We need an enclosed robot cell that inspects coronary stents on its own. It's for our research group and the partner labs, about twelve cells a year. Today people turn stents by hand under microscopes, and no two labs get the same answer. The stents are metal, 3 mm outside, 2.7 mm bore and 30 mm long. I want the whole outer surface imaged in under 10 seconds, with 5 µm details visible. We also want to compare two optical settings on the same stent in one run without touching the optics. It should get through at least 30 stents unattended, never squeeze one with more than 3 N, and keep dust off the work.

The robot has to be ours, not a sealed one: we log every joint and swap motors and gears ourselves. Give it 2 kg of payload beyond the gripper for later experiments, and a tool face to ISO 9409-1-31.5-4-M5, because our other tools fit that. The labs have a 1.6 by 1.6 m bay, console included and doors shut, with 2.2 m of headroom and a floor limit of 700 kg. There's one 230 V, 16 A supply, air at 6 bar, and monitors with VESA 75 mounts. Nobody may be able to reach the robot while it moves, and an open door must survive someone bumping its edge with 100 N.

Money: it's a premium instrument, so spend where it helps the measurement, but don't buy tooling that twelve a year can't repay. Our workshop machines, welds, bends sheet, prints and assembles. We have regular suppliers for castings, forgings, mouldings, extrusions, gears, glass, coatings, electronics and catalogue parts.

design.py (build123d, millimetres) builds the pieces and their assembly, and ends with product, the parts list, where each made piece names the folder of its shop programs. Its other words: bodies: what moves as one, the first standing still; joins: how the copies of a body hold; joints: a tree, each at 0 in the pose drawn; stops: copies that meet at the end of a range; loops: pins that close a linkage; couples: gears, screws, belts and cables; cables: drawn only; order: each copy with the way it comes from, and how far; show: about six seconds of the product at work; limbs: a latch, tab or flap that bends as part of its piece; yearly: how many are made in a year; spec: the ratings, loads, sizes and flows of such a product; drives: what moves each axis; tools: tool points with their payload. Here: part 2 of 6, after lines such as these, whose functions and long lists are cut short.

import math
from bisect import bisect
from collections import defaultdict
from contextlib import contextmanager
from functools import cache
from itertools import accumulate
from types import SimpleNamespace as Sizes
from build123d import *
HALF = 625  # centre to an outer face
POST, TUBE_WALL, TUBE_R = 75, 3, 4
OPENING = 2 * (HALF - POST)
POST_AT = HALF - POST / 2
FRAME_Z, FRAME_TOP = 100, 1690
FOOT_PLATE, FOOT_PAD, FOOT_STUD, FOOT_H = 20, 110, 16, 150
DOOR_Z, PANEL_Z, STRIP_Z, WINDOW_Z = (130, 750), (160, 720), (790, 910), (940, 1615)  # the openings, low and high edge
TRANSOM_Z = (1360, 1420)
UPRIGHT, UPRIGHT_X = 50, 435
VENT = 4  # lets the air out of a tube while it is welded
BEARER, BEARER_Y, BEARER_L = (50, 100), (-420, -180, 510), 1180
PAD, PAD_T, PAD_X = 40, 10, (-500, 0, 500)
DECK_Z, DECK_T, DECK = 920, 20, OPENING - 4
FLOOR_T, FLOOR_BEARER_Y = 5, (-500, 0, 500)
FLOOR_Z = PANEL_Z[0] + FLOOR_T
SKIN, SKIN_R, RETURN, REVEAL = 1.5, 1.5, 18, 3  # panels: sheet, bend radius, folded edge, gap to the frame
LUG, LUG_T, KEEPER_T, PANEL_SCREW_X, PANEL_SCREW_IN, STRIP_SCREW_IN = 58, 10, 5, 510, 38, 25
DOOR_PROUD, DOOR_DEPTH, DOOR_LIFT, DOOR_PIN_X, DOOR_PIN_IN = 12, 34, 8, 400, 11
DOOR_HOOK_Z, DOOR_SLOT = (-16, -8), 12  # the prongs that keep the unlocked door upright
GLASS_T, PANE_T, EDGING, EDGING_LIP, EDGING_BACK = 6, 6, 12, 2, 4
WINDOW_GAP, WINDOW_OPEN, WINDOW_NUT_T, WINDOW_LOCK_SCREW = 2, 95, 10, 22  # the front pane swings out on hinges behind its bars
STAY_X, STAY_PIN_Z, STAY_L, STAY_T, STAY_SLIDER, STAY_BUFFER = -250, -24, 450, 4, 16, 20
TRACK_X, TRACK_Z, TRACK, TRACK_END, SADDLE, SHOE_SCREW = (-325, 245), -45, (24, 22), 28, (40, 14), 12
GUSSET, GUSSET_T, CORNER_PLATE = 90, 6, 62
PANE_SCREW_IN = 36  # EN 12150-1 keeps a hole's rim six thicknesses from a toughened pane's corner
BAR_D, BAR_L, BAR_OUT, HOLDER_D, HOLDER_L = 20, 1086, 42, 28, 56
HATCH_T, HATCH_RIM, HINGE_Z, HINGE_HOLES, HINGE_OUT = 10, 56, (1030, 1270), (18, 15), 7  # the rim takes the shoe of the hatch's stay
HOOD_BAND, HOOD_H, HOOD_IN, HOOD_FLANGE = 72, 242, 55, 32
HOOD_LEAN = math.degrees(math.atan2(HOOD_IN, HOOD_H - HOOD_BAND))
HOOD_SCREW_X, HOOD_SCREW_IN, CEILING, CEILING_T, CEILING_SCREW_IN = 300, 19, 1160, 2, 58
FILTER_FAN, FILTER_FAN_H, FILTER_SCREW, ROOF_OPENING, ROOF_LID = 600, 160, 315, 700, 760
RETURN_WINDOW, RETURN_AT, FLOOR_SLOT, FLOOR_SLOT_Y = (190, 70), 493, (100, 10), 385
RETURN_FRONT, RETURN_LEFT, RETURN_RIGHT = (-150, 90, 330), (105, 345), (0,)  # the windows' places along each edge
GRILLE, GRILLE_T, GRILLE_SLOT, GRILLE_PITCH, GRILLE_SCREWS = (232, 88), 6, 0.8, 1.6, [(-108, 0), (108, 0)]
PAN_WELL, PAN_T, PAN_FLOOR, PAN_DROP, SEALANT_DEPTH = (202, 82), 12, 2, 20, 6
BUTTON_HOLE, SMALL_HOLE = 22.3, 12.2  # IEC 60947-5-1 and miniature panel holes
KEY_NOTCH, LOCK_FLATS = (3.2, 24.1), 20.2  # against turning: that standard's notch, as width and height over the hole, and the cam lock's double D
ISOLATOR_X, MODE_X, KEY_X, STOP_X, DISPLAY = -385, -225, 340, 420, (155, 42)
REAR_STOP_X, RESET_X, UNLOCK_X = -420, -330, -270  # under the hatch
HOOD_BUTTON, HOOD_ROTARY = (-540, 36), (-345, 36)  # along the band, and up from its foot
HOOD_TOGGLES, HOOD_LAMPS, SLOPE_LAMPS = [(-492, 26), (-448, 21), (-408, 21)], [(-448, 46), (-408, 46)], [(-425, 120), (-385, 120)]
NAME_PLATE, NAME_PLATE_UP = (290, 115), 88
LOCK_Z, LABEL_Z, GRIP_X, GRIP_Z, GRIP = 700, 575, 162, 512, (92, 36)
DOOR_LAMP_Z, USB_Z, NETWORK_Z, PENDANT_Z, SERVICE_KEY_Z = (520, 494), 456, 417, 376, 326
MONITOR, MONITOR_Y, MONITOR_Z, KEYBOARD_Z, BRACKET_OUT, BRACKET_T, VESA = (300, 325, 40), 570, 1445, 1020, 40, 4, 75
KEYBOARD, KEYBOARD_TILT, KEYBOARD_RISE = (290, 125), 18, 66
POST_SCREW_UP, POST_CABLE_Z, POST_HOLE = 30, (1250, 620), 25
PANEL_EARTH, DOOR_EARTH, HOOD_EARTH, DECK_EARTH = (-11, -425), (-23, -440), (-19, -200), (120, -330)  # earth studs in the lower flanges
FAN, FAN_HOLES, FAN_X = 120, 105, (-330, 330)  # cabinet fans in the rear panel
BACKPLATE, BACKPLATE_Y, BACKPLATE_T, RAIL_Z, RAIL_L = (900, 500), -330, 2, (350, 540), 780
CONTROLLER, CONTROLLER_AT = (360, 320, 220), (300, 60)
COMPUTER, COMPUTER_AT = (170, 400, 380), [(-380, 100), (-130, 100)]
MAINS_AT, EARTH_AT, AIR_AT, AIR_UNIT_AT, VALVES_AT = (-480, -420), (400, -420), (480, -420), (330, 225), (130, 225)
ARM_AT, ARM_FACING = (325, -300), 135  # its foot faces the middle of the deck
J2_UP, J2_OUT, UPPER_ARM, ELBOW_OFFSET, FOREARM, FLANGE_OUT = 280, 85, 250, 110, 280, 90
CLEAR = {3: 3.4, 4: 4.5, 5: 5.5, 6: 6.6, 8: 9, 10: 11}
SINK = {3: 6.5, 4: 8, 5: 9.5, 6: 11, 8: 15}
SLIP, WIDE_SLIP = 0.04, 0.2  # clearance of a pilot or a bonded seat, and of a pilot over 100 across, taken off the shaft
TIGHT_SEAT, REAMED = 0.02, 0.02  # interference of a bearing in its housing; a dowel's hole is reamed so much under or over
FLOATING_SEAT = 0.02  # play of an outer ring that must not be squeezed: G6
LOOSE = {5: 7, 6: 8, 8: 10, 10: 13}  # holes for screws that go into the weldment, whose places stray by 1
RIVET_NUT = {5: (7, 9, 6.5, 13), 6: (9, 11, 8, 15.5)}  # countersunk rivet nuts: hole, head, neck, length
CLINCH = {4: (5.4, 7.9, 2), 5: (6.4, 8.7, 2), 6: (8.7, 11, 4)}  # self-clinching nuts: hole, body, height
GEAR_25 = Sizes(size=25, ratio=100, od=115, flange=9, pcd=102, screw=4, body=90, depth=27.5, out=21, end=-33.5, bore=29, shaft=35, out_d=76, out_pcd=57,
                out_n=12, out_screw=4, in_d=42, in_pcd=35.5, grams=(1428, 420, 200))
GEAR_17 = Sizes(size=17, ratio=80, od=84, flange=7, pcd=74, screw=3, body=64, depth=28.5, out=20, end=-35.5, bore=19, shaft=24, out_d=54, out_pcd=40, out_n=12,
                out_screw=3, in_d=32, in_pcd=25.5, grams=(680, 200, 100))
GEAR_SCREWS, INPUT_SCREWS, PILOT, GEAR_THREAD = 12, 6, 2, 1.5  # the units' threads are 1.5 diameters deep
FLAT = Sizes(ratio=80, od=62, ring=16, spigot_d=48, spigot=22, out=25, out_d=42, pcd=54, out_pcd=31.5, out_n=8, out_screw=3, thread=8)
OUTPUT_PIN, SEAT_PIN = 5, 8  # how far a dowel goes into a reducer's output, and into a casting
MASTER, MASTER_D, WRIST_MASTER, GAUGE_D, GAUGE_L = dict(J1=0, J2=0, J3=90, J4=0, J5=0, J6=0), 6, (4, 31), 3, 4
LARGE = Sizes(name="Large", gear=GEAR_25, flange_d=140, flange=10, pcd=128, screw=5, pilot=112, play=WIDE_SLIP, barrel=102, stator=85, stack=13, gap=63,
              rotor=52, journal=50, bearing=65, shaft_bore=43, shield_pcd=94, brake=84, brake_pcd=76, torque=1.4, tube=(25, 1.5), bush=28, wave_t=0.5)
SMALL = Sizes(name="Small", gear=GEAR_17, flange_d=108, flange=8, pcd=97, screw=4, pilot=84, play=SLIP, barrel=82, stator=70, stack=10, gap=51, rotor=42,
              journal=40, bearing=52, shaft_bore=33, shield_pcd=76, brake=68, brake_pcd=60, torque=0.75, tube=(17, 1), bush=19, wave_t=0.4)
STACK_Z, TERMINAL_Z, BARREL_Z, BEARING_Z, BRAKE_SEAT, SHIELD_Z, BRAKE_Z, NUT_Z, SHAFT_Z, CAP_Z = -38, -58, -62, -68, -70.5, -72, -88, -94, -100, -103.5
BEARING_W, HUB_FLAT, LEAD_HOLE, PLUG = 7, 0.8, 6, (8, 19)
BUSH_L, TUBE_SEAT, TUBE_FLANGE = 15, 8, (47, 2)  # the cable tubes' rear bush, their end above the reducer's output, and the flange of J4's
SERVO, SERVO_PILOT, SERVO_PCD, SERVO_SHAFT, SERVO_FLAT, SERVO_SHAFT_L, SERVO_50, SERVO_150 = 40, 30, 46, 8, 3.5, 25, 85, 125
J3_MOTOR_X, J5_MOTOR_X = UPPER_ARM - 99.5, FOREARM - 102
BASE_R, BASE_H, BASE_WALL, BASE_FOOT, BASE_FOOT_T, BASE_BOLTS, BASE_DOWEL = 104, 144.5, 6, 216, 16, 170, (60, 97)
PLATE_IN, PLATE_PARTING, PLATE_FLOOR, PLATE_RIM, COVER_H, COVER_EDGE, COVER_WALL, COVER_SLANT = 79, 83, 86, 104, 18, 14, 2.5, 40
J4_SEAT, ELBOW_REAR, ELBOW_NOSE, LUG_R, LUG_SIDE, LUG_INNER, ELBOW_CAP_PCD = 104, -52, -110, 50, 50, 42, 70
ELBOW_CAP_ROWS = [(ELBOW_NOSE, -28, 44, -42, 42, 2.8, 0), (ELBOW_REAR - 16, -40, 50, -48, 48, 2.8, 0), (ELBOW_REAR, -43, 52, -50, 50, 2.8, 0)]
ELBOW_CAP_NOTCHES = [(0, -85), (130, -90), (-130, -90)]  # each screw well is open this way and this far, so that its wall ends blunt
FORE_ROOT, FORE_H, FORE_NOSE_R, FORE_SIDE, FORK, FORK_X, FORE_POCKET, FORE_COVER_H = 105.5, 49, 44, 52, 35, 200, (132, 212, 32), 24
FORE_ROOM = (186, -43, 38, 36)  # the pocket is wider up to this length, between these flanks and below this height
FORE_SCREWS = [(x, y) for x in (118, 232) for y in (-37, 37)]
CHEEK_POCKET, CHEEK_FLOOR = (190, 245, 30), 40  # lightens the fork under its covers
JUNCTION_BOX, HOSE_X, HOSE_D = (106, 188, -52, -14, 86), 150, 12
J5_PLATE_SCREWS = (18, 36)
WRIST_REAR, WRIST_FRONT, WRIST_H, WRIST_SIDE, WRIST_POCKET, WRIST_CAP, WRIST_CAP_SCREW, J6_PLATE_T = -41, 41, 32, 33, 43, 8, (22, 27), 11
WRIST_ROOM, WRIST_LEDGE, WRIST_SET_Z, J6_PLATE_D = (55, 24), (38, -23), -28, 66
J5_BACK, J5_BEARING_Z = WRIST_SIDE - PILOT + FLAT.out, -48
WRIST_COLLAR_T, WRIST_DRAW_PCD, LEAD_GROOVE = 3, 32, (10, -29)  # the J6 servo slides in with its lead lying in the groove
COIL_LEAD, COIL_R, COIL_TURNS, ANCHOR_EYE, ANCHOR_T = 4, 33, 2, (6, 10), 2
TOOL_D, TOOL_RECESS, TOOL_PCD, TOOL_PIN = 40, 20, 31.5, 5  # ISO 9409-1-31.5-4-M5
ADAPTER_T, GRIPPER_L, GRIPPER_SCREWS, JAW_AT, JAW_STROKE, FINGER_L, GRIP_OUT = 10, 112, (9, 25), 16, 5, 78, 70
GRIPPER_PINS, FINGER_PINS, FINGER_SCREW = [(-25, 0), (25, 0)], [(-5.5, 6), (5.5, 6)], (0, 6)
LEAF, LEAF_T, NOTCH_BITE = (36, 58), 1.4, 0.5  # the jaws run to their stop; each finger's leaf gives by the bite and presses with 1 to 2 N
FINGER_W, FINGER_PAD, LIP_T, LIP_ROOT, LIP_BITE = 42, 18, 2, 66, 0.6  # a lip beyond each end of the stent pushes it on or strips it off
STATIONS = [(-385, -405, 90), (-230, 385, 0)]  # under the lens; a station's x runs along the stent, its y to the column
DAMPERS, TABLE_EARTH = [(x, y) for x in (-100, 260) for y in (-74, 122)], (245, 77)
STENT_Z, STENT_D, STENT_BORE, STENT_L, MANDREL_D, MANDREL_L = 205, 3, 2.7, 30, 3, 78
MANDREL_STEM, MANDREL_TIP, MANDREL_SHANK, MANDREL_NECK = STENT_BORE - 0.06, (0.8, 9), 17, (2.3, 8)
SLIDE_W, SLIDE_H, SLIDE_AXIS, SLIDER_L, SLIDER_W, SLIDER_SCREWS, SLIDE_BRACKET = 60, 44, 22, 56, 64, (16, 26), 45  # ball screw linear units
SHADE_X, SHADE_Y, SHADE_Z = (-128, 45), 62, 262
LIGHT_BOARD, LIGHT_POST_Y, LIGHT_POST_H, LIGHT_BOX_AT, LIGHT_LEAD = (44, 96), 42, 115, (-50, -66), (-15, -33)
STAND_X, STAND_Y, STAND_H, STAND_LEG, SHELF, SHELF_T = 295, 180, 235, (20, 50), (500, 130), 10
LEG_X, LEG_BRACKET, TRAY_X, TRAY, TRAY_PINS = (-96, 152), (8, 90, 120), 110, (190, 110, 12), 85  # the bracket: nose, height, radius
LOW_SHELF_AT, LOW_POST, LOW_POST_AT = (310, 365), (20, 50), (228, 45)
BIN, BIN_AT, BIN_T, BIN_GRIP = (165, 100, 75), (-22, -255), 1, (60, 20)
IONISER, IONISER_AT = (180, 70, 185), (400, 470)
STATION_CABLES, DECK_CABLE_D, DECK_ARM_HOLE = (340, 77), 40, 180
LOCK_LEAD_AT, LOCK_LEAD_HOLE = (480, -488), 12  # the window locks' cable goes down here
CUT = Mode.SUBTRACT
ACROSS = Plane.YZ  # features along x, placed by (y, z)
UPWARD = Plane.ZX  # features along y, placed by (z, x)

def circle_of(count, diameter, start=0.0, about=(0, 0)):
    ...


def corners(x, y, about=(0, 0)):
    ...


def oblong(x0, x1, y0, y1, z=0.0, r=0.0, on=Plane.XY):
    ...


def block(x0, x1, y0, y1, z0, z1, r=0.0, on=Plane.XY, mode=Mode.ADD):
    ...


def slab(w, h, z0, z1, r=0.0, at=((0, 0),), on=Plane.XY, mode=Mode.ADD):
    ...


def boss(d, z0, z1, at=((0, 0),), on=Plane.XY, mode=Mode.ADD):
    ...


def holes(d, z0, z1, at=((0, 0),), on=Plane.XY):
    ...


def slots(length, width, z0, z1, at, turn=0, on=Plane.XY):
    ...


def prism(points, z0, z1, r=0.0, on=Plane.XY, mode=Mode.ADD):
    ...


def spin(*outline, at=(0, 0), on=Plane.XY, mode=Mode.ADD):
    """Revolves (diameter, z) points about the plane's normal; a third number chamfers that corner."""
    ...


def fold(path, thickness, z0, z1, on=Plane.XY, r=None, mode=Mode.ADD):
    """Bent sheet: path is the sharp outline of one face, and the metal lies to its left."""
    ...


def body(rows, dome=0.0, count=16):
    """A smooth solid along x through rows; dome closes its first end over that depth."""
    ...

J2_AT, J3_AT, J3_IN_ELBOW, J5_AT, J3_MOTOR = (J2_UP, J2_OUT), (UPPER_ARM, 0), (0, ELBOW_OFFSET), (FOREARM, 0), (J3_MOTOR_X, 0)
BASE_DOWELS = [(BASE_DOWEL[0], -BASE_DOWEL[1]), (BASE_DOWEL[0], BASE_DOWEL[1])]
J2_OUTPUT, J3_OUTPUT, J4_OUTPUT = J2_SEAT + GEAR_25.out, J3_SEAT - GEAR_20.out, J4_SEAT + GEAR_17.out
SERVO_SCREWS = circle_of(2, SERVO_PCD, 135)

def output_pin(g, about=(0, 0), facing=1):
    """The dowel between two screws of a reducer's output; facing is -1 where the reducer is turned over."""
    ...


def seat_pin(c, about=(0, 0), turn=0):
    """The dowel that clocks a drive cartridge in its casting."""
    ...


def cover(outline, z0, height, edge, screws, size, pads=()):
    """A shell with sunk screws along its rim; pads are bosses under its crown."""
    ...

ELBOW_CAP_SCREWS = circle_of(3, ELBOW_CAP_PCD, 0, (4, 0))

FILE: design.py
def make_elbow_cap():
    rows = [(x + way * COVER_WALL, y0 + COVER_WALL, y1 - COVER_WALL, z0 + COVER_WALL, z1 - COVER_WALL, n, mid)
            for (x, y0, y1, z0, z1, n, mid), way in zip(ELBOW_CAP_ROWS, (1, 0, 1))]
    with BuildPart() as room:
        add(body(rows, 24 - COVER_WALL))
        boss(11, ELBOW_NOSE, ELBOW_REAR + 4, ELBOW_CAP_SCREWS, ACROSS, CUT)
    with BuildPart() as cap:
        add(body(ELBOW_CAP_ROWS, 24))
        add(room.part, mode=CUT)
        holes(CLEAR[3], ELBOW_NOSE, ELBOW_REAR, ELBOW_CAP_SCREWS, ACROSS)
        well = SINK[3] + 0.5
        holes(well, ELBOW_NOSE, ELBOW_REAR - 4, ELBOW_CAP_SCREWS, ACROSS)
        for at, (turn, end) in zip(ELBOW_CAP_SCREWS, ELBOW_CAP_NOTCHES):
            block(0, well, -well / 2, well / 2, ELBOW_NOSE, end, on=Plane(ACROSS.location * Pos(*at) * Rot(0, 0, turn)), mode=CUT)
    return cap.part


def forearm_outline(z, inset, corner=0.0):
    r, root, h = FORE_NOSE_R - inset, FORE_ROOT + inset * 0.5 + COVER_WALL * 0.5 * (inset >= COVER_WALL), FORE_H - inset
    with BuildSketch(Plane.XY.offset(z)) as shape:
        with BuildLine():
            Polyline((FOREARM, r), (root, h), (root, -h), (FOREARM, -r))
            ThreePointArc((FOREARM, -r), (FOREARM + r, 0), (FOREARM, r))
        make_face()
        if corner:
            fillet(shape.vertices().group_by(Axis.X)[0], corner)
    return shape.sketch


FORK_CAP_SCREWS = [(-39, 0), (39, 0)]
HOSE_SEAT, ANCHOR_SCREW = FORE_H - 3, (FOREARM - ANCHOR_EYE[0], COIL_R)


def make_forearm():
    g, (start, end, half) = GEAR_17, FORE_POCKET
    with BuildPart() as link:
        extrude(forearm_outline(-FORE_SIDE, 0), amount=2 * FORE_SIDE, dir=(0, 0, 1))
        block(start, end, -half, half, -FORE_SIDE, FORE_SIDE, 9.5, mode=CUT)
        block(start, *FORE_ROOM[:3], -FORE_SIDE, FORE_ROOM[3], 9.5, mode=CUT)
        block(-FORK, FORK, FORK_X, FOREARM + 100, -FORE_H, FORE_H, 9.5, UPWARD, CUT)
        holes(g.od + 4, FORE_ROOT, J4_OUTPUT - PILOT, on=ACROSS)
        holes(g.out_d + SLIP, FORE_ROOT, J4_OUTPUT, on=ACROSS)
        holes(SMALL.tube[0], FORE_ROOT, start, on=ACROSS)
        holes(g.shaft + 3, FORE_ROOT, J4_OUTPUT + 2, on=ACROSS)
        holes(CLEAR[g.out_screw], FORE_ROOT, start + 1, circle_of(g.out_n, g.out_pcd), ACROSS)
        holes(FLAT.od + 1, J5_BACK - FLAT.ring, FORE_SIDE, [J5_AT])
        holes(FLAT.spigot_d + SLIP, 0, FORE_SIDE, [J5_AT])
        holes(3, 0, FORE_SIDE, circle_of(8, FLAT.pcd, 22.5, J5_AT))
        holes(SMALL.bearing - TIGHT_SEAT, -FORE_SIDE, J5_BEARING_Z + BEARING_W, [J5_AT])
        holes(SMALL.bearing - 4, -FORE_SIDE, 0, [J5_AT])
        holes(4, FORE_SIDE - 11, FORE_SIDE, corners(*J5_PLATE_SCREWS, (J5_MOTOR_X, 0)))
        for side in (-1, 1):
            holes(3, *sorted((side * (FORE_SIDE - 9), side * FORE_SIDE)), FORE_SCREWS)
        holes(3, FORK_X - 9, FORK_X, FORK_CAP_SCREWS, ACROSS)
        holes(4, -FORE_SIDE, 10 - FORE_SIDE, [ANCHOR_SCREW])
        holes(12, 0, FORE_H, [(-14, HOSE_X)], UPWARD)  # M12 x 1.5 for the tool hose's gland
        holes(20, HOSE_SEAT, FORE_H, [(-14, HOSE_X)], UPWARD)
        x0, x1, y = CHEEK_POCKET
        for side in (-1, 1):
            block(x0, x1, -y, y, *sorted((side * CHEEK_FLOOR, side * FORE_SIDE)), 9.5, mode=CUT)
        holes(g.out_screw - REAMED, FORE_ROOT, start + 1, output_pin(g), ACROSS)
        holes(WRIST_MASTER[0] + REAMED, -FORE_SIDE, 0, circle_of(1, 2 * WRIST_MASTER[1], MASTER["J5"], J5_AT))
        holes(GAUGE_D + REAMED, FORE_H - GAUGE_L - 1, FORE_H, [(0, start - 5)], UPWARD)
    return link.part


def forearm_cover(side):
    return cover(lambda z, inset: forearm_outline(z, inset, 3), side * FORE_SIDE, side * FORE_COVER_H, 10, FORE_SCREWS, 3)


def make_forearm_cover():
    x0, x1, y0, y1, top = JUNCTION_BOX
    with BuildPart() as shell:
        add(forearm_cover(1))
        loft([oblong(x0 + i, x1 - i, y0 + i, y1 - i, z, 12 - i)
              for z, i in ((FORE_SIDE + 16, 2), (FORE_SIDE + 18, 0), (top - 5, 0.5), (top - 1.5, 2.5), (top, 5.5))], ruled=True)
        block(x0 + 20, x1 - 4, y0 + 11, y1 - 4, FORE_SIDE + 10, top - COVER_WALL, 5, mode=CUT)
        block(x0 + 20, x1 + 1, y0 + 22, y1 + 1, FORE_SIDE + 10, FORE_SIDE + FORE_COVER_H - COVER_WALL, mode=CUT)
        holes(SINK[3], FORE_SIDE + 4, top, FORE_SCREWS[:1])
        holes(7.5, x1 - 6, x1, [((y0 + y1) / 2, top - 8)], ACROSS)  # the tool's signal lead
        holes(7.5, y0, y0 + 12, [(top - 9, x0 + 27)], UPWARD)
    return shell.part


def make_far_forearm_cover():
    return forearm_cover(-1)


def make_fork_cap():
    with BuildPart() as cap:
        fold([(FORK_X + 12, FORK - 0.4), (FORK_X, FORK - 0.4), (FORK_X, 0.4 - FORK), (FORK_X + 12, 0.4 - FORK)], 2, 4 - FORE_H, FORE_H - 4, Plane.XZ, 7.7)
        holes(CLEAR[3], FORK_X, FORK_X + 2, FORK_CAP_SCREWS, ACROSS)
    return cap.part


J6_PLATE_PINS, WRIST_CAP_SCREWS = circle_of(2, FLAT.pcd), corners(*WRIST_CAP_SCREW)
WRIST_GROOVE, LEAD_GROOVE_END = SMALL.journal - 1, WRIST_LEDGE[0] / 2 - 2


def wrist_tunnel():
    half = WRIST_POCKET / 2
    return oblong(-half, half, -half, half, WRIST_FRONT, 7.5, ACROSS)


def lead_groove():
    width, floor = LEAD_GROOVE
    return oblong(-width / 2, width / 2, floor, 12 - WRIST_POCKET / 2, WRIST_FRONT, 4.5, ACROSS)


def make_wrist_housing():
    (width, reach), (ledge, ledge_z) = WRIST_ROOM, WRIST_LEDGE
    with BuildPart() as link:
        slab(2 * WRIST_H, 2 * WRIST_SIDE, WRIST_REAR, WRIST_FRONT, 8, on=ACROSS)
        extrude(wrist_tunnel(), amount=WRIST_FRONT - WRIST_REAR, dir=(-1, 0, 0), mode=CUT)
        slab(width, WRIST_POCKET, WRIST_REAR, reach, 7.5, on=ACROSS, mode=CUT)
        extrude(lead_groove(), amount=WRIST_FRONT - LEAD_GROOVE_END, dir=(-1, 0, 0), mode=CUT)
        holes(FLAT.out_d + SLIP, WRIST_SIDE - PILOT, WRIST_SIDE)
        holes(SMALL.journal, -WRIST_SIDE, ledge_z)
        holes(ledge, ledge_z, WRIST_SIDE - PILOT - 6)
        holes(CLEAR[3], 0, WRIST_SIDE, circle_of(FLAT.out_n, FLAT.out_pcd))
        holes(FLAT.out_screw + REAMED, 0, WRIST_SIDE, output_pin(FLAT, facing=-1))
        holes(3, WRIST_FRONT - 12, WRIST_FRONT, circle_of(8, FLAT.pcd, 22.5), ACROSS)
        holes(3 - REAMED, WRIST_FRONT - OUTPUT_PIN - 1, WRIST_FRONT, J6_PLATE_PINS, ACROSS)
        holes(3, WRIST_REAR, WRIST_REAR + 9, WRIST_CAP_SCREWS, ACROSS)
        holes(4, -WRIST_H, WRIST_H, [(WRIST_SET_Z, 0)], UPWARD)
        holes(WRIST_MASTER[0] + REAMED, -WRIST_SIDE, 7 - WRIST_SIDE, [(WRIST_MASTER[1], 0)])
    return link.part


def make_wrist_cap():
    with BuildPart() as cap:
        loft([oblong(i - WRIST_H, WRIST_H - i, i - WRIST_SIDE, WRIST_SIDE - i, z, 8 - i / 2) for z, i in ((0, 0), (WRIST_CAP - 3, 0), (WRIST_CAP, 2.5))],
             ruled=True)
        slab(WRIST_POCKET, WRIST_POCKET, 0, WRIST_CAP - COVER_WALL, 7.5, mode=CUT)
        holes(CLEAR[3], 0, WRIST_CAP, WRIST_CAP_SCREWS)
        holes(SINK[3], 4, WRIST_CAP, WRIST_CAP_SCREWS)
    return cap.part


def make_wrist_trunnion():
    """z = 0 on the bearing's outer face. It slides in by hand to the wrist's ledge, and two set screws hold it; two M4 draw it out again."""
    end, groove, journal, collar = J5_BEARING_Z - WRIST_LEDGE[1], J5_BEARING_Z - WRIST_SET_Z, SMALL.journal - SLIP, SMALL.journal + 4
    with BuildPart() as stub:
        spin((24, end, 1), (journal, end, 0.4), (journal, groove - 2), (WRIST_GROOVE, groove - 2), (WRIST_GROOVE, groove + 2), (journal, groove + 2),
             (journal, 0.3), (collar, 0.3), (collar, WRIST_COLLAR_T, 0.5), (24, WRIST_COLLAR_T, 1.5))
        holes(4, -7, WRIST_COLLAR_T, circle_of(2, WRIST_DRAW_PCD))
    return stub.part


def make_flange_motor_plate():
    """Its bore centres the servo and its rim the reducer; both are turned in one chucking."""
    bore, seat, top = SERVO_PILOT + SLIP, FLAT.od + SLIP, J6_PLATE_T + PILOT
    with BuildPart() as plate:
        spin((bore, 0, 0.5), (J6_PLATE_D, 0, 0.5), (J6_PLATE_D, top, 0.5), (seat, top, 0.3), (seat, J6_PLATE_T), (bore, J6_PLATE_T, 0.5))
        holes(CLEAR[3], 0, J6_PLATE_T, circle_of(8, FLAT.pcd, 22.5))
        holes(4, 0, J6_PLATE_T, SERVO_SCREWS)
        holes(3 + REAMED, 0, J6_PLATE_T, J6_PLATE_PINS)
        holes(GAUGE_D + REAMED, J6_PLATE_D / 2 - GAUGE_L, J6_PLATE_D, [(J6_PLATE_T / 2, 0)], UPWARD)
    return plate.part


J6_OUTPUT = WRIST_FRONT + J6_PLATE_T + FLAT.out
TOOL_FLANGE_T, TOOL_FLANGE_PIN = FLANGE_OUT - J6_OUTPUT, circle_of(1, FLAT.out_pcd, 180)
TOOL_FLANGE_SCREWS = circle_of(2, FLAT.out_pcd, 75) + circle_of(2, FLAT.out_pcd, 105)


def make_tool_flange():
    """ISO 9409-1-31.5-4-M5; z = 0 on the reducer's output."""
    top, seat = TOOL_FLANGE_T, FLAT.out_d + SLIP
    with BuildPart() as flange:
        spin((0, 0), (seat, 0), (seat, -PILOT, 0.4), (FLAT.spigot_d, -PILOT, 0.4), (FLAT.spigot_d, top - 8, 0.5), (TOOL_D, top - 8), (TOOL_D, top, 0.4),
             (TOOL_RECESS, top, 0.4), (TOOL_RECESS, top - 6), (0, top - 6))
        holes(5, 0, top, circle_of(4, TOOL_PCD, 45))
        holes(TOOL_PIN, 0, top, [(TOOL_PCD / 2, 0)])  # H7, as the standard asks
        holes(CLEAR[3], 0, top, TOOL_FLANGE_SCREWS)
        holes(6.2, top - 6, top, TOOL_FLANGE_SCREWS)
        holes(TOOL_PIN - REAMED, 0, top, TOOL_FLANGE_PIN)  # its dowel takes the torque of a hard stop
        holes(GAUGE_D + REAMED, FLAT.spigot_d / 2 - GAUGE_L, FLAT.spigot_d, [(2.4, 0)], UPWARD)
    return flange.part


def make_gripper_adapter():
    with BuildPart() as plate:
        spin((0, -4), (TOOL_RECESS - SLIP, -4, 0.5), (TOOL_RECESS - SLIP, 0), (FLAT.od, 0, 0.5), (FLAT.od, ADAPTER_T, 0.5), (0, ADAPTER_T))
        holes(CLEAR[5], 0, ADAPTER_T, circle_of(4, TOOL_PCD, 45))
        holes(SINK[5], ADAPTER_T - 5.5, ADAPTER_T, circle_of(4, TOOL_PCD, 45))
        holes(TOOL_PIN - REAMED, 0, ADAPTER_T, [(TOOL_PCD / 2, 0)])
        holes(4, 0, ADAPTER_T, corners(*GRIPPER_SCREWS))
        holes(4 - REAMED, 0, ADAPTER_T, GRIPPER_PINS)
    return plate.part


FINGER_FACE = JAW_STROKE + 0.15
NOTCH_ROOT, LIP_NOTCH_ROOT = (JAW_STROKE + d / 2 / math.cos(math.radians(45)) - bite for d, bite in ((STENT_D, NOTCH_BITE), (MANDREL_STEM, LIP_BITE)))
LIP_FACE = FINGER_W / 2 - LIP_T
LEAF_PIVOT = LEAF[0] + (GRIP_OUT - LEAF[0]) / 3  # the leaf bends as if about this point
LEAF_BEND = math.degrees(LIP_BITE / (GRIP_OUT - LEAF_PIVOT))


def finger_outline():
    face, inner, (root, pad) = FINGER_FACE, JAW_AT + 4, LEAF
    with BuildSketch() as shape:
        Polygon((1, inner), (16, inner), (root - 8, face), (FINGER_L, face), (FINGER_L, face + 4), (pad + 4, face + 4), (pad, face + LEAF_T),
                (root, face + LEAF_T), (root - 4, face + 10), (20, inner + 7), (1, inner + 7), align=None)
        fillet([v for v in shape.vertices() if 10 < v.X < pad + 1], 5.5)
    return shape.sketch


def finger_gap(side):
    """Parts a lip from the pad."""
    return oblong(*sorted((side * FINGER_PAD / 2, side * LIP_FACE)), LIP_ROOT, FINGER_L + 5, FINGER_FACE, 3, UPWARD)


def make_finger():
    """x out from the gripper, y away from the stent; the V notches of the two pads centre it on four lines.
    The lips' notches are shallower: they ride on the mandrel's stem, which lifts the pads off the stent, and bear on the stent's end."""
    inner = JAW_AT + 4
    with BuildPart() as finger:
        extrude(finger_outline(), amount=FINGER_W / 2, both=True)
        for side in (-1, 1):
            extrude(finger_gap(side), amount=4, dir=UPWARD.z_dir, mode=CUT)
        for root, half in ((LIP_NOTCH_ROOT, FINGER_W / 2), (NOTCH_ROOT, FINGER_PAD / 2 + 1)):
            depth = root - FINGER_FACE
            prism([(GRIP_OUT - depth, FINGER_FACE), (GRIP_OUT + depth, FINGER_FACE), (GRIP_OUT, root)], -half, half, mode=CUT)
        holes(CLEAR[3], inner, inner + 7, [FINGER_SCREW], UPWARD)
        holes(3 - REAMED, inner, inner + 7, FINGER_PINS, UPWARD)
    return finger.part


# ---------------------------------------------------------------- arm: drive cartridges
def motor_housing(c):
    g, seat = c.gear, c.gear.body + SLIP
    with BuildPart() as housing:
        spin((seat, 0, 0.5), (c.flange_d, 0, 0.5), (c.flange_d, -c.flange, 0.5), (c.pilot - c.play, -c.flange), (c.pilot - c.play, -c.flange - 6, 0.5),
             (c.barrel, -c.flange - 6), (c.barrel, BARREL_Z, 0.5),
             (c.stator + SLIP, BARREL_Z, 0.5), (c.stator + SLIP, STACK_Z), (c.stator - 3, STACK_Z), (c.stator - 3, -g.depth - 1), (seat, -g.depth - 1))
        holes(g.screw, -3 * g.screw, 0, circle_of(GEAR_SCREWS, g.pcd))
        holes(CLEAR[c.screw], -c.flange, 0, circle_of(6, c.pcd, 15))
        holes(SINK[c.screw], -c.screw - 0.3, 0, circle_of(6, c.pcd, 15))
        holes(3, BARREL_Z, BARREL_Z + 10, circle_of(4, c.shield_pcd, 45))
        holes(c.screw + REAMED, -c.flange, 0, seat_pin(c))
    return housing.part


def rotor_shaft(c):
    """The ring nut clamps encoder ring, brake hub and bearing against the shoulder; the flat drives the hub."""
    g, seat, journal, thread, shoulder = c.gear, c.rotor - SLIP, c.journal - SLIP, c.journal - 2, BEARING_Z + BEARING_W
    with BuildPart() as shaft:
        spin((g.in_d + SLIP, g.end + 3, 0.4), (c.rotor + 4, g.end + 3, 0.5), (c.rotor + 4, STACK_Z), (seat, STACK_Z), (seat, shoulder, 0.2),
             (journal, shoulder), (journal, NUT_Z + 2, 0.4), (thread - 1.4, NUT_Z + 2), (thread - 1.4, NUT_Z), (thread, NUT_Z), (thread, SHAFT_Z, 0.6),
             (c.shaft_bore, SHAFT_Z, 0.5), (c.shaft_bore, g.end - 4), (g.bore, g.end - 4), (g.bore, g.end), (g.in_d + SLIP, g.end))
        block(-10, 10, c.journal / 2 - HUB_FLAT, c.journal, NUT_Z, BEARING_Z - 1, mode=CUT)
        holes(CLEAR[3], g.end - 4, g.end, circle_of(INPUT_SCREWS, g.in_pcd))
    return shaft.part


def lead_at(c):
    """The phase leads run along the axis here, from the stator to the socket in the cap."""
    return 4 - c.stator / 2, 0


def lead_hole(c):
    return lead_at(c)[0] + 0.5, 0


def plug_at(c):
    return 6.5 - c.stator / 2, 0


def cap_screws(c):
    return circle_of(2, c.brake_pcd, 36)


def end_shield(c):
    """The reducer's input locates the rotor; the rear bearing's outer ring slides in this plain bore."""
    seat = c.bearing + FLOATING_SEAT
    with BuildPart() as shield:
        spin((seat, BARREL_Z + 3, 0.5), (c.stator, BARREL_Z + 3, 0.5), (c.stator, BARREL_Z), (c.barrel, BARREL_Z, 0.5), (c.barrel, SHIELD_Z, 0.5),
             (c.brake + SLIP, SHIELD_Z, 0.3), (c.brake + SLIP, BRAKE_SEAT), (seat, BRAKE_SEAT, 0.3))
        holes(LEAD_HOLE, SHIELD_Z, BARREL_Z + 3, [lead_hole(c)])
        holes(CLEAR[3], SHIELD_Z, BARREL_Z, circle_of(4, c.shield_pcd, 45))
        holes(3, SHIELD_Z, BARREL_Z + 3, circle_of(3, c.brake_pcd))
    return shield.part


def encoder_cap(c):
    """Keeps the harness off the rotor and off the end of the cable tube. Its hub stands in the rotor shaft and carries that tube's bush."""
    inside, floor, bore, seat = c.brake + 0.4, SHAFT_Z - 1, c.tube[0] - 2 * c.tube[1], c.bush + 0.2
    hub, mouth = c.bush + 7, floor + BUSH_L + 2
    with BuildPart() as cap:
        spin((inside, BRAKE_Z + 2), (inside + 4, BRAKE_Z + 2), (inside + 4, CAP_Z, 1.5), (bore, CAP_Z, 1.5), (bore, floor), (seat, floor), (seat, mouth, 2),
             (hub, mouth), (hub, floor), (inside, floor))
        boss(10, floor, BRAKE_Z, cap_screws(c))
        holes(CLEAR[3], CAP_Z, BRAKE_Z, cap_screws(c))
        holes(SINK[3], CAP_Z, BRAKE_Z - 4, cap_screws(c))
        slab(PLUG[0] + 0.2, PLUG[1] + 0.2, CAP_Z, floor, at=[plug_at(c)], mode=CUT)
    return cap.part


def make_large_motor_housing():
    return motor_housing(LARGE)


def make_small_motor_housing():
    r = SMALL.flange_d / 2
    with BuildPart() as housing:
        add(motor_housing(SMALL))
        holes(GAUGE_D + REAMED, -r - 1, GAUGE_L - r, [(0, -SMALL.flange / 2)], ACROSS)
    return housing.part


def make_large_rotor_shaft():
    return rotor_shaft(LARGE)


def make_small_rotor_shaft():
    return rotor_shaft(SMALL)


def make_large_end_shield():
    return end_shield(LARGE)


def make_small_end_shield():
    return end_shield(SMALL)


def make_large_encoder_cap():
    return encoder_cap(LARGE)


def make_small_encoder_cap():
    return encoder_cap(SMALL)


def make_large_cable_tube():
    d, wall = LARGE.tube
    return ring(d - 2 * wall, d, SHAFT_Z, GEAR_25.out + TUBE_SEAT)

def make_small_cable_tube():
    """Its flange lies under the twelve screws of J4's output; its rear end runs in the encoder cap's bush."""
    (d, wall), (flange, t), seat = SMALL.tube, TUBE_FLANGE, GEAR_17.out + TUBE_SEAT
    with BuildPart() as tube:
        spin((d - 2 * wall, SHAFT_Z), (d - SLIP, SHAFT_Z, 0.5), (d - SLIP, seat), (flange, seat), (flange, seat + t, 0.3), (d - 2 * wall, seat + t, 1))
        holes(CLEAR[GEAR_17.out_screw], seat, seat + t, circle_of(GEAR_17.out_n, GEAR_17.out_pcd))
    return tube.part


# ---------------------------------------------------------------- cabinet
# Pieces of a side are drawn as seen from outside: x to the right, y up, z out of the face.
POST_Z = FRAME_Z + FOOT_PLATE
MONITOR_SCREWS = [(POST / 2 - 25, z + s * POST_SCREW_UP) for z in (MONITOR_Z, KEYBOARD_Z) for s in (-1, 1)]
HINGE_X = OPENING / 2 - REVEAL / 2
HATCH_Y = (WINDOW_Z[0] + TRANSOM_Z[0]) / 2
HATCH = (OPENING - 2 * REVEAL, TRANSOM_Z[0] - WINDOW_Z[0] - 2 * REVEAL)
HINGE_SCREWS = [(HINGE_X + HINGE_HOLES[0], z + s * HINGE_HOLES[1]) for z in HINGE_Z for s in (-1, 1)]
HANDLE_SCREWS = [(10 - HATCH[0] / 2, y) for y in (-50, 50)]
HOOD_SCREWS = [(-HOOD_SCREW_IN, s * HOOD_SCREW_X) for s in (-1, 1)]
CEILING_SCREWS = [(-CEILING_SCREW_IN, s * HOOD_SCREW_X) for s in (-1, 1)]
DOOR_PINS = [(-DOOR_PIN_IN, s * DOOR_PIN_X) for s in (-1, 1)]
GUARD_LOCK_SCREWS = [(-40, x) for x in (-490, -390)]
TARGET_SCREWS = [(x, 10 - HATCH[1] / 2) for _, x in GUARD_LOCK_SCREWS]
UPPER_TARGET_SCREWS, UPPER_LOCK = [(x, -y) for x, y in TARGET_SCREWS], Pos(sum(x for x, _ in TARGET_SCREWS), 0) * Rot(0, 0, 180)
GLASS_BACK, BAR_X, BAR_Y = -EDGING_LIP - GLASS_T, OPENING / 2 - PANE_SCREW_IN, (WINDOW_Z[0] + PANE_SCREW_IN, WINDOW_Z[1] - PANE_SCREW_IN)
WINDOW_HINGE_SCREWS = [(-HINGE_X - HINGE_HOLES[0], y + s * HINGE_HOLES[1]) for y in BAR_Y for s in (-1, 1)]
WINDOW_LOCK_Z = GLASS_BACK - WINDOW_NUT_T
WINDOW_LOCK_SCREWS = [(y + s * WINDOW_LOCK_SCREW, WINDOW_LOCK_Z) for y in BAR_Y for s in (-1, 1)]
SHOE_SCREWS = [(STAY_X + s * SHOE_SCREW, BAR_Y[1]) for s in (-1, 1)]
HATCH_DROP, HATCH_BACK = TRANSOM_Z[0] - WINDOW_Z[1], HATCH_T + GLASS_BACK  # the hatch's stay against the window's: up, and inward
HATCH_SHOE_SCREWS = [(-x, y + HATCH_DROP - HATCH_Y) for x, y in SHOE_SCREWS]
TRACK_SCREWS = [(TRACK_X[0] + TRACK_END / 2, TRACK_Z), (TRACK_X[1] - TRACK_END / 2, TRACK_Z)]
ROOF_SCREWS = corners(ROOF_LID / 2 - 15, ROOF_LID / 2 - 15) + circle_of(4, ROOF_LID - 30)


def tube(w, h, z0, z1, at=(0, 0), on=Plane.XY):
    slab(w, h, z0, z1, TUBE_R, [at], on)
    slab(w - 2 * TUBE_WALL, h - 2 * TUBE_WALL, z0, z1, TUBE_R - TUBE_WALL, [at], on, CUT)


def sunk_holes(d, head, z0, z1, at, on=Plane.XY):
    """Countersunk at z1."""
    for p in at:
        spin((0, z0), (d, z0), (d, z1 - (head - d) / 2), (head, z1), (0, z1), at=p, on=on, mode=CUT)


def nut_holes(size, face, at, on):
    """For rivet nuts in a tube's wall."""
    sunk_holes(*RIVET_NUT[size][:2], face - 2 * TUBE_WALL, face, at, on)


def post_tube():
    """Drawn at the right rear corner, about its own axis."""
    with BuildPart() as post:
        tube(POST, POST, POST_Z, FRAME_TOP)
        holes(POST_HOLE, -POST / 2, 0, [(0, POST_CABLE_Z[1])], ACROSS)
    return post.part


def make_post():
    """Carries the front pane's hinges."""
    with BuildPart() as post:
        add(post_tube())
        nut_holes(5, POST / 2, [(z, -POST_AT - x) for x, z in WINDOW_HINGE_SCREWS], UPWARD)
    return post.part


def make_lock_post():
    with BuildPart() as post:
        add(post_tube())
        nut_holes(5, POST / 2, [(POST / 2 + z, y) for y, z in WINDOW_LOCK_SCREWS], Plane.XZ)
    return post.part


def make_monitor_post():
    with BuildPart() as post:
        add(post_tube())
        nut_holes(6, POST / 2, [(z, x) for x, z in MONITOR_SCREWS], UPWARD)
        holes(POST_HOLE, 0, POST / 2, [(POST_CABLE_Z[0], 0)], UPWARD)
    return post.part


def make_hinge_post():
    with BuildPart() as post:
        add(post_tube())
        nut_holes(5, POST / 2, [(x - POST_AT, z) for x, z in HINGE_SCREWS], ACROSS)
    return post.part


def make_foot_plate():
    with BuildPart() as plate:
        slab(POST, POST, 0, FOOT_PLATE, TUBE_R)
        holes(FOOT_STUD, 0, FOOT_PLATE)
    return plate.part


def rail(height):
    with BuildPart() as bar:
        tube(height, POST, -OPENING / 2, OPENING / 2, (height / 2, -POST / 2), ACROSS)
        holes(VENT, -POST, -POST / 2, [(0, height / 2)])
    return bar.part


def make_bottom_rail():
    return rail(PANEL_Z[0] - FRAME_Z)


def make_middle_rail():
    return rail(STRIP_Z[0] - PANEL_Z[1])


def make_door_head():
    return rail(STRIP_Z[0] - DOOR_Z[1])


def make_sill():
    return rail(WINDOW_Z[0] - STRIP_Z[1])


def make_hatch_sill():
    height = WINDOW_Z[0] - STRIP_Z[1]
    with BuildPart() as bar:
        add(rail(height))
        nut_holes(5, height, GUARD_LOCK_SCREWS, UPWARD)
    return bar.part


def make_transom():
    with BuildPart() as bar:
        add(rail(TRANSOM_Z[1] - TRANSOM_Z[0]))
        nut_holes(5, 0, [(x, z) for z, x in GUARD_LOCK_SCREWS] + HATCH_TRACK_SCREWS, Plane.XZ)
    return bar.part


def make_door_sill():
    height = DOOR_Z[0] - FRAME_Z
    with BuildPart() as bar:
        add(rail(height))
        nut_holes(6, height, DOOR_PINS, UPWARD)
    return bar.part


def make_top_rail():
    height = FRAME_TOP - WINDOW_Z[1]
    with BuildPart() as bar:
        add(rail(height))
        holes(LOOSE[6], height / 2, height, HOOD_SCREWS, UPWARD)
        holes(LOOSE[10], 0, height / 2, HOOD_SCREWS, UPWARD)  # the screws go up through these
        nut_holes(5, height, CEILING_SCREWS, UPWARD)
    return bar.part


def make_window_head():
    with BuildPart() as bar:
        add(make_top_rail())
        nut_holes(5, 0, TRACK_SCREWS, Plane.XZ)
    return bar.part


def make_upright():
    with BuildPart() as bar:
        tube(UPRIGHT, UPRIGHT, 0, WINDOW_Z[1] - WINDOW_Z[0])
        holes(VENT, 0, UPRIGHT, [(UPRIGHT, 0)], UPWARD)
    return bar.part


def make_deck_bearer():
    with BuildPart() as bar:
        tube(*BEARER, -BEARER_L / 2, BEARER_L / 2, on=ACROSS)
        holes(CLEAR[10], 0, BEARER[1], [(x, 0) for x in PAD_X])  # room for the tips of the deck's screws
    return bar.part


def make_deck_pad():
    with BuildPart() as pad:
        slab(PAD, PAD - 4, 0, PAD_T, 4)
        holes(8, 0, PAD_T)
    return pad.part


def lug(height, screw_in):
    with BuildPart() as tab:
        block(0, LUG, 8 - height / 2, height / 2 - 8, 0, LUG_T)
        holes(10, 0, LUG_T, [(OPENING / 2 - PANEL_SCREW_X, s * (height / 2 - screw_in)) for s in (-1, 1)])
    return tab.part


def make_panel_lug():
    return lug(PANEL_Z[1] - PANEL_Z[0], PANEL_SCREW_IN)


def make_strip_lug():
    return lug(STRIP_Z[1] - STRIP_Z[0], STRIP_SCREW_IN)


def make_door_keeper():
    with BuildPart() as tab:
        block(-40, 40, -18, 0, 0, KEEPER_T)
    return tab.part


def make_door_hook():
    """x out of the cabinet's face, y = 0 under the door head. The door is lifted off its prong as it is off its pins."""
    (back, front), top, shank = DOOR_HOOK_Z, 4.5 - DOOR_LIFT, DOOR_PROUD - DOOR_DEPTH - 3
    with BuildPart() as tab:
        prism([(shank, 0), (shank - 25, 0), (shank - 12, -32), (front, -32), (front, top - 3), (front - 3, top), (back, top), (back, -20), (shank, -20)],
              0, KEEPER_T)
    return tab.part


def make_gusset():
    with BuildPart() as tab:
        prism([(6, 0), (GUSSET, 0), (GUSSET, 6), (6, GUSSET), (0, GUSSET), (0, 6)], 0, GUSSET_T)
        holes(6, 0, GUSSET_T, [(PANE_SCREW_IN, PANE_SCREW_IN)])
    return tab.part


def box_feet(size, at=(0, 0)):
    """Screw holes in the two mounting flanges of a bought case."""
    return corners(size[0] / 2 + 10, size[1] / 2 - 20, at)


BACKPLATE_FEET = [(x, BACKPLATE_Y - 26) for x in (-400, 0, 400)]


def make_floor():
    with BuildPart() as sheet:
        slab(DECK, DECK, 0, FLOOR_T, 5)
        holes(5, 0, FLOOR_T, [EARTH_AT] + BACKPLATE_FEET + box_feet(CONTROLLER, CONTROLLER_AT) + [p for at in COMPUTER_AT for p in box_feet(COMPUTER, at)])
        holes(BUTTON_HOLE, 0, FLOOR_T, [MAINS_AT])
        holes(SMALL_HOLE, 0, FLOOR_T, [AIR_AT])
        slots(*FLOOR_SLOT, 0, FLOOR_T, [(x, FLOOR_SLOT_Y) for x in range(-480, 481, 2 * FLOOR_SLOT[1])], 90)
    return sheet.part


def on_deck(place, points):
    return [tuple((place * Pos(*p)).position)[:2] for p in points]


BASE = Location((*ARM_AT, DECK_Z), (0, 0, ARM_FACING))
STATION_PLACES = [Location((x, y, DECK_Z), (0, 0, turn)) for x, y, turn in STATIONS]
DECK_SCREWS = [(x, y) for x in PAD_X for y in BEARER_Y]
LEG_SCREWS = [(x, y) for x in LEG_X for y in (-15, 15)]
RETURNS = [Pos(x, -RETURN_AT) for x in RETURN_FRONT]
RETURNS += [Pos(side * RETURN_AT, y) * Rot(0, 0, 90) for side, ys in ((-1, RETURN_LEFT), (1, RETURN_RIGHT)) for y in ys]
BIN_PINS = [(s * x, s * y) for s in (-1, 1) for x, y in ((BIN[0] / 2 + 3, 30), (60, BIN[1] / 2 + 3))]  # the bin lifts out from between them


def make_deck():
    with BuildPart() as plate:
        slab(DECK, DECK, 0, DECK_T, 10)
        holes(DECK_ARM_HOLE, 0, DECK_T, [ARM_AT])
        holes(DECK_CABLE_D, 0, DECK_T, [p for place in STATION_PLACES for p in on_deck(place, [STATION_CABLES])])
        holes(LOCK_LEAD_HOLE, 0, DECK_T, [LOCK_LEAD_AT])
        holes(LOOSE[8], 0, DECK_T, DECK_SCREWS)
        holes(8, 0, DECK_T, on_deck(BASE, corners(BASE_BOLTS / 2, BASE_BOLTS / 2)) + [p for place in STATION_PLACES for p in on_deck(place, DAMPERS)])
        holes(6 - REAMED, 0, DECK_T, on_deck(BASE, BASE_DOWELS))
        holes(CLEAR[5], 0, DECK_T, on_deck(Pos(STAND_X, STAND_Y), LEG_SCREWS) + corners(*LOW_POST_AT, LOW_SHELF_AT))
        holes(5, 0, DECK_T, box_feet(IONISER, IONISER_AT) + [DECK_EARTH])
        holes(5 - REAMED, 0, DECK_T, on_deck(Pos(*BIN_AT), BIN_PINS))
        for at in RETURNS:
            slab(*RETURN_WINDOW, 0, DECK_T, 10, on=Plane(at), mode=CUT)
            holes(5, 0, DECK_T, on_deck(at, GRILLE_SCREWS))
    return plate.part


def make_drip_pan():
    with BuildPart() as pan:
        slab(*GRILLE, 0, PAN_T, 8)
        slab(*PAN_WELL, PAN_FLOOR, PAN_T, 10, mode=CUT)
        holes(CLEAR[5], 0, PAN_T, GRILLE_SCREWS)
    return pan.part


def keyed_holes(at):
    width, over = KEY_NOTCH
    holes(BUTTON_HOLE, -SKIN, 0, at)
    for x, y in at:
        block(x - width / 2, x + width / 2, y, y + over - BUTTON_HOLE / 2, -SKIN, 0, mode=CUT)


def panel(opening, screw_in):
    """A flush panel with its upper and lower edges folded back, about its middle."""
    half = (opening[1] - opening[0]) / 2
    h = half - REVEAL
    with BuildPart() as sheet:
        fold([(h, -RETURN), (h, 0), (-h, 0), (-h, -RETURN)], SKIN, REVEAL - OPENING / 2, OPENING / 2 - REVEAL, ACROSS)
        holes(LOOSE[10], -SKIN, 0, corners(PANEL_SCREW_X, half - screw_in))
        holes(5, -half, 0, [PANEL_EARTH], UPWARD)
    return sheet.part


def make_side_panel():
    return panel(PANEL_Z, PANEL_SCREW_IN)


def make_rear_panel():
    with BuildPart() as sheet:
        add(make_side_panel())
        for x in FAN_X:
            holes(CLEAR[4], -SKIN, 0, corners(FAN_HOLES / 2, FAN_HOLES / 2, (x, 0)))
        for x in (*FAN_X, 0):  # two fans draw the cell's air through the cabinet
            slots(90, 7, -SKIN, 0, [(x, 11 * k) for k in range(-4, 5)])
    return sheet.part


def make_side_strip():
    return panel(STRIP_Z, STRIP_SCREW_IN)


def make_rear_strip():
    with BuildPart() as sheet:
        add(make_side_strip())
        keyed_holes([(x, 0) for x in (REAR_STOP_X, RESET_X, UNLOCK_X)])
    return sheet.part


def make_control_strip():
    with BuildPart() as sheet:
        add(make_side_strip())
        keyed_holes([(x, 0) for x in (ISOLATOR_X, MODE_X, KEY_X, STOP_X)])
        slab(DISPLAY[0] - 6, DISPLAY[1] - 6, -SKIN, 0, mode=CUT)
    return sheet.part


def make_door():
    """z = 0 on its face; y is the height above the floor."""
    w, low, high, bend = OPENING / 2 - 5, DOOR_Z[0], DOOR_Z[1] - DOOR_LIFT, SKIN + SKIN_R
    with BuildPart() as sheet:
        fold([(high, -DOOR_DEPTH), (high, 0), (low, 0), (low, -DOOR_DEPTH)], SKIN, bend - w, w - bend, ACROSS)
        fold([(-DOOR_DEPTH, -w), (0, -w), (0, w), (-DOOR_DEPTH, w)], SKIN, low + bend, high - bend, UPWARD)
        holes(11, low, low + SKIN, [(z - DOOR_PROUD, x) for z, x in DOOR_PINS], UPWARD)
        holes(5, low, low + SKIN, [DOOR_EARTH], UPWARD)
        slab(DOOR_SLOT, DOOR_SLOT, high - SKIN, high, 1, [(DOOR_HOOK_Z[0] - DOOR_PROUD - 1 + DOOR_SLOT / 2, x) for _, x in DOOR_PINS], UPWARD, CUT)
        holes(BUTTON_HOLE, -SKIN, 0, [(0, y) for y in (USB_Z, NETWORK_Z, PENDANT_Z)])
        keyed_holes([(0, SERVICE_KEY_Z)])
        with BuildSketch():
            with Locations((0, LOCK_Z)):
                Circle(BUTTON_HOLE / 2)
                Rectangle(LOCK_FLATS, BUTTON_HOLE + 1, mode=Mode.INTERSECT)
        extrude(amount=-SKIN, mode=CUT)
        holes(SMALL_HOLE, -SKIN, 0, [(0, y) for y in DOOR_LAMP_Z])
        slab(GRIP[0] - 6, GRIP[1] - 6, -SKIN, 0, at=[(s * GRIP_X, GRIP_Z) for s in (-1, 1)], mode=CUT)
    return sheet.part


def pane(opening, gap=0):
    half, inset = (opening[1] - opening[0]) / 2, EDGING_BACK + gap
    with BuildPart() as sheet:
        slab(OPENING - 2 * inset, 2 * (half - inset), 0, GLASS_T, 3)
        holes(10, 0, GLASS_T, corners(BAR_X, half - PANE_SCREW_IN))  # its nylon bushes and pads are left off
    return sheet.part


TOP_PANE_Z = (TRANSOM_Z[1], WINDOW_Z[1])


def make_pane():
    return pane(WINDOW_Z)


def make_front_pane():
    with BuildPart() as sheet:
        add(pane(WINDOW_Z, WINDOW_GAP))
        holes(8, 0, GLASS_T, [(x, y - sum(WINDOW_Z) / 2) for x, y in SHOE_SCREWS])
    return sheet.part


def make_top_pane():
    return pane(TOP_PANE_Z)


EDGING_SECTION = [(0, 0), (0, GLASS_BACK), (EDGING_BACK, GLASS_BACK), (EDGING_BACK, -EDGING_LIP), (EDGING, -EDGING_LIP), (EDGING, 0)]


def edging(length):
    with BuildPart() as strip:
        prism(EDGING_SECTION, -length / 2, length / 2, on=ACROSS)
    return strip.part


def make_long_edging():
    return edging(OPENING)


def make_side_edging():
    return edging(WINDOW_Z[1] - WINDOW_Z[0] - 2 * EDGING)


def make_short_edging():
    return edging(TOP_PANE_Z[1] - TOP_PANE_Z[0] - 2 * EDGING)


def make_corner_plate():
    near = EDGING + 1
    with BuildPart() as plate:
        prism([(near, near), (near + CORNER_PLATE, near), (near, near + CORNER_PLATE)], 0, EDGING_LIP, 3)
        holes(CLEAR[6], 0, EDGING_LIP, [(PANE_SCREW_IN, PANE_SCREW_IN)])
    return plate.part


def make_bar():
    with BuildPart() as bar:
        boss(BAR_D, -BAR_L / 2, BAR_L / 2, on=ACROSS)
        holes(CLEAR[6], -BAR_D, BAR_D, [(-BAR_X, 0), (BAR_X, 0)])
    return bar.part


def make_upper_bar():
    with BuildPart() as bar:
        add(make_bar())
        holes(5, -BAR_D / 2, -1, [(x, 0) for x, _ in SHOE_SCREWS])
    return bar.part


def make_bar_saddle():
    """z along the bar, x from the bar's axis toward the pane."""
    length, width = SADDLE
    with BuildPart() as saddle:
        block(BAR_D / 2 - 2, BAR_OUT + EDGING_LIP, -width / 2, width / 2, -length / 2, length / 2)
        holes(BAR_D, -length / 2, length / 2)
        holes(CLEAR[5], 0, BAR_OUT + EDGING_LIP, [(0, -SHOE_SCREW), (0, SHOE_SCREW)], ACROSS)
    return saddle.part


def make_bar_holder():
    with BuildPart() as holder:
        spin((CLEAR[6], 0), (HOLDER_D, 0, 0.5), (HOLDER_D, HOLDER_L, 1.5), (CLEAR[6], HOLDER_L))
        holes(BAR_D + 0.5, -HOLDER_D, HOLDER_D, [(0, BAR_OUT)], ACROSS)
    return holder.part


def make_hatch_frame():
    with BuildPart() as frame:
        slab(*HATCH, -HATCH_T, 0, 4)
        slab(HATCH[0] - 2 * HATCH_RIM, HATCH[1] - 2 * HATCH_RIM, -HATCH_T, 0, 6, mode=CUT)
        holes(5, -HATCH_T, 0, [(HINGE_X - HINGE_HOLES[0], z - HATCH_Y + s * HINGE_HOLES[1]) for z in HINGE_Z for s in (-1, 1)])
        holes(CLEAR[5], -HATCH_T, 0, HANDLE_SCREWS + TARGET_SCREWS + UPPER_TARGET_SCREWS)
        holes(5, -HATCH_T, 0, HATCH_SHOE_SCREWS)
    return frame.part


def make_hatch_pane():
    with BuildPart() as sheet:
        slab(HATCH[0] - 90, HATCH[1] - 90, 0, PANE_T, 6)
    return sheet.part


SLOPE = Plane((0, HOOD_BAND, 0), x_dir=(1, 0, 0), z_dir=(0, math.sin(math.radians(HOOD_LEAN)), math.cos(math.radians(HOOD_LEAN))))


def make_hood_side():
    """y = 0 on top of the frame. The four sides meet on their inner edges and are welded from outside."""
    half, bend, lean = HALF - SKIN - 0.1, SKIN + SKIN_R, math.radians(HOOD_LEAN)
    rise = HOOD_H - HOOD_BAND - SKIN
    run = rise / math.cos(lean) + 1
    with BuildPart() as sheet:
        fold([(HOOD_BAND + rise, -rise * math.tan(lean)), (HOOD_BAND, 0), (0, 0), (0, -HOOD_FLANGE)], SKIN, -half, half, ACROSS)
        for s in (-1, 1):
            prism([(s * half, 0.5), (s * HALF, 0.5), (s * HALF, run), (s * (half - run * math.sin(lean)), run)], -2 * SKIN, 1, on=SLOPE, mode=CUT)
            prism([(1, s * (half - SKIN_R)), (-bend, s * (half - SKIN_R)), (-HOOD_FLANGE, s * (half + SKIN - HOOD_FLANGE)), (-HOOD_FLANGE, s * HALF),
                   (1, s * HALF)], -1, bend, on=UPWARD, mode=CUT)
        holes(CLINCH[6][0], 0, SKIN, HOOD_SCREWS, UPWARD)
    return sheet.part


def make_hood_front():
    with BuildPart() as sheet:
        add(make_hood_side())
        keyed_holes([HOOD_BUTTON, HOOD_ROTARY])
        holes(SMALL_HOLE, -SKIN, 0, HOOD_TOGGLES + HOOD_LAMPS)
        holes(BUTTON_HOLE, -SKIN, 0, SLOPE_LAMPS, SLOPE)
        holes(5, 0, SKIN, [HOOD_EARTH], UPWARD)
    return sheet.part


def make_roof():
    with BuildPart() as sheet:
        slab(2 * (HALF - HOOD_IN) + 1, 2 * (HALF - HOOD_IN) + 1, 0, SKIN, 1)
        slab(ROOF_OPENING, ROOF_OPENING, 0, SKIN, 10, mode=CUT)
        holes(CLINCH[5][0], 0, SKIN, ROOF_SCREWS)
    return sheet.part


def make_roof_lid():
    """The filter fan is changed through the opening under it"""
    with BuildPart() as sheet:
        slab(ROOF_LID, ROOF_LID, 0, SKIN, 8)
        slots(150, 10, 0, SKIN, [(170 * i, 24 * j) for i in range(-1, 2) for j in range(-10, 11)])  # the fan's intake
        holes(CLEAR[5], 0, SKIN, ROOF_SCREWS)
    return sheet.part


def make_name_plate():
    with BuildPart() as plate:
        slab(*NAME_PLATE, 0, 3, 2)
    return plate.part


def make_ceiling():
    with BuildPart() as sheet:
        slab(CEILING, CEILING, 0, CEILING_T)
        slab(POST, POST, 0, CEILING_T, 5, corners(POST_AT, POST_AT), mode=CUT)  # cables come up the posts
        slab(FILTER_FAN - 40, FILTER_FAN - 40, 0, CEILING_T, 10, mode=CUT)
        holes(CLINCH[5][0], 0, CEILING_T, corners(FILTER_SCREW, FILTER_SCREW))
        holes(LOOSE[5], 0, CEILING_T, corners(HOOD_SCREW_X, HALF - CEILING_SCREW_IN) + corners(HALF - CEILING_SCREW_IN, HOOD_SCREW_X))
    return sheet.part


def make_console_bracket():
    """Origin on the post's outer corner; VESA 75."""
    with BuildPart() as bracket:
        fold([(BRACKET_OUT, MONITOR_Y - HALF - 52), (BRACKET_OUT, BRACKET_T), (-55, BRACKET_T)], BRACKET_T, -50, 50)
        holes(CLEAR[4], 0, BRACKET_OUT, corners(VESA / 2, VESA / 2, (MONITOR_Y - HALF, 0)), ACROSS)
        holes(CLEAR[6], 0, BRACKET_T, [(s * POST_SCREW_UP, MONITOR_SCREWS[0][0] - POST / 2) for s in (-1, 1)], UPWARD)
    return bracket.part


KEYBOARD_SEAT = Location((0, 0, KEYBOARD_RISE), (0, KEYBOARD_TILT, 0)) * Pos(KEYBOARD[1] / 2 + 12, 0, 0)
KEYBOARD_SCREWS = [(20, -100), (20, 100)]


def make_keyboard_tray():
    front = (KEYBOARD_SEAT * Pos(KEYBOARD[1] / 2 + 4, 0, 0)).position
    with BuildPart() as tray:
        fold([(front.X, front.Z), (0, KEYBOARD_RISE), (0, -50)], BRACKET_T, -MONITOR[0] / 2, MONITOR[0] / 2, Plane.XZ)
        for s in (-1, 1):
            prism([(s * 52, -50), (s * MONITOR[0] / 2, -50), (s * MONITOR[0] / 2, 40)], -1, BRACKET_T + 1, on=ACROSS, mode=CUT)
        holes(4, 0, BRACKET_T, corners(VESA / 2, VESA / 2), ACROSS)
        holes(CLEAR[4], -BRACKET_T, 0, KEYBOARD_SCREWS, Plane(KEYBOARD_SEAT))
    return tray.part


RAIL_SCREWS = [(-360, 0), (0, 0), (360, 0)]
AIR_SCREWS = [(-45, 0), (45, 0)]
BACKPLATE_NUTS = [(x, z - FLOOR_Z) for x, _ in RAIL_SCREWS for z in RAIL_Z] + [(x + u, z - FLOOR_Z) for x, z in (AIR_UNIT_AT, VALVES_AT) for u, _ in AIR_SCREWS]


def make_backplate():
    """z = 0 on its face, y = 0 on the cabinet's floor."""
    (w, h), t = BACKPLATE, BACKPLATE_T
    with BuildPart() as sheet:
        fold([(-40, -w / 2), (0, -w / 2), (0, w / 2), (-40, w / 2)], t, 2 * t + 2, h, UPWARD)
        fold([(0, 45), (0, -t), (h, -t)], t, 2 * t - w / 2, w / 2 - 2 * t, ACROSS)
        holes(CLINCH[4][0], -t, 0, BACKPLATE_NUTS)
        holes(CLEAR[5], 0, t, [(BACKPLATE_Y - y, x) for x, y in BACKPLATE_FEET], UPWARD)
    return sheet.part


# ---------------------------------------------------------------- stations, tray stand and bin
def slide_screws(travel):
    return [(x, y) for x in (travel[0] - SLIDER_L / 2 + 8, travel[1] + SLIDER_L / 2 - 8) for y in (-14, 14)]


COLUMN_SCREWS = [(x, 0) for x in (-28, 0, 28)]
SHADE_SCREWS = [(x, SHADE_Y + 17) for x in (-70, 20)]
LIGHT_POSTS = [(0, -LIGHT_POST_Y), (0, LIGHT_POST_Y)]
LIGHT_BOX_SCREWS = [(-25, 0), (25, 0)]
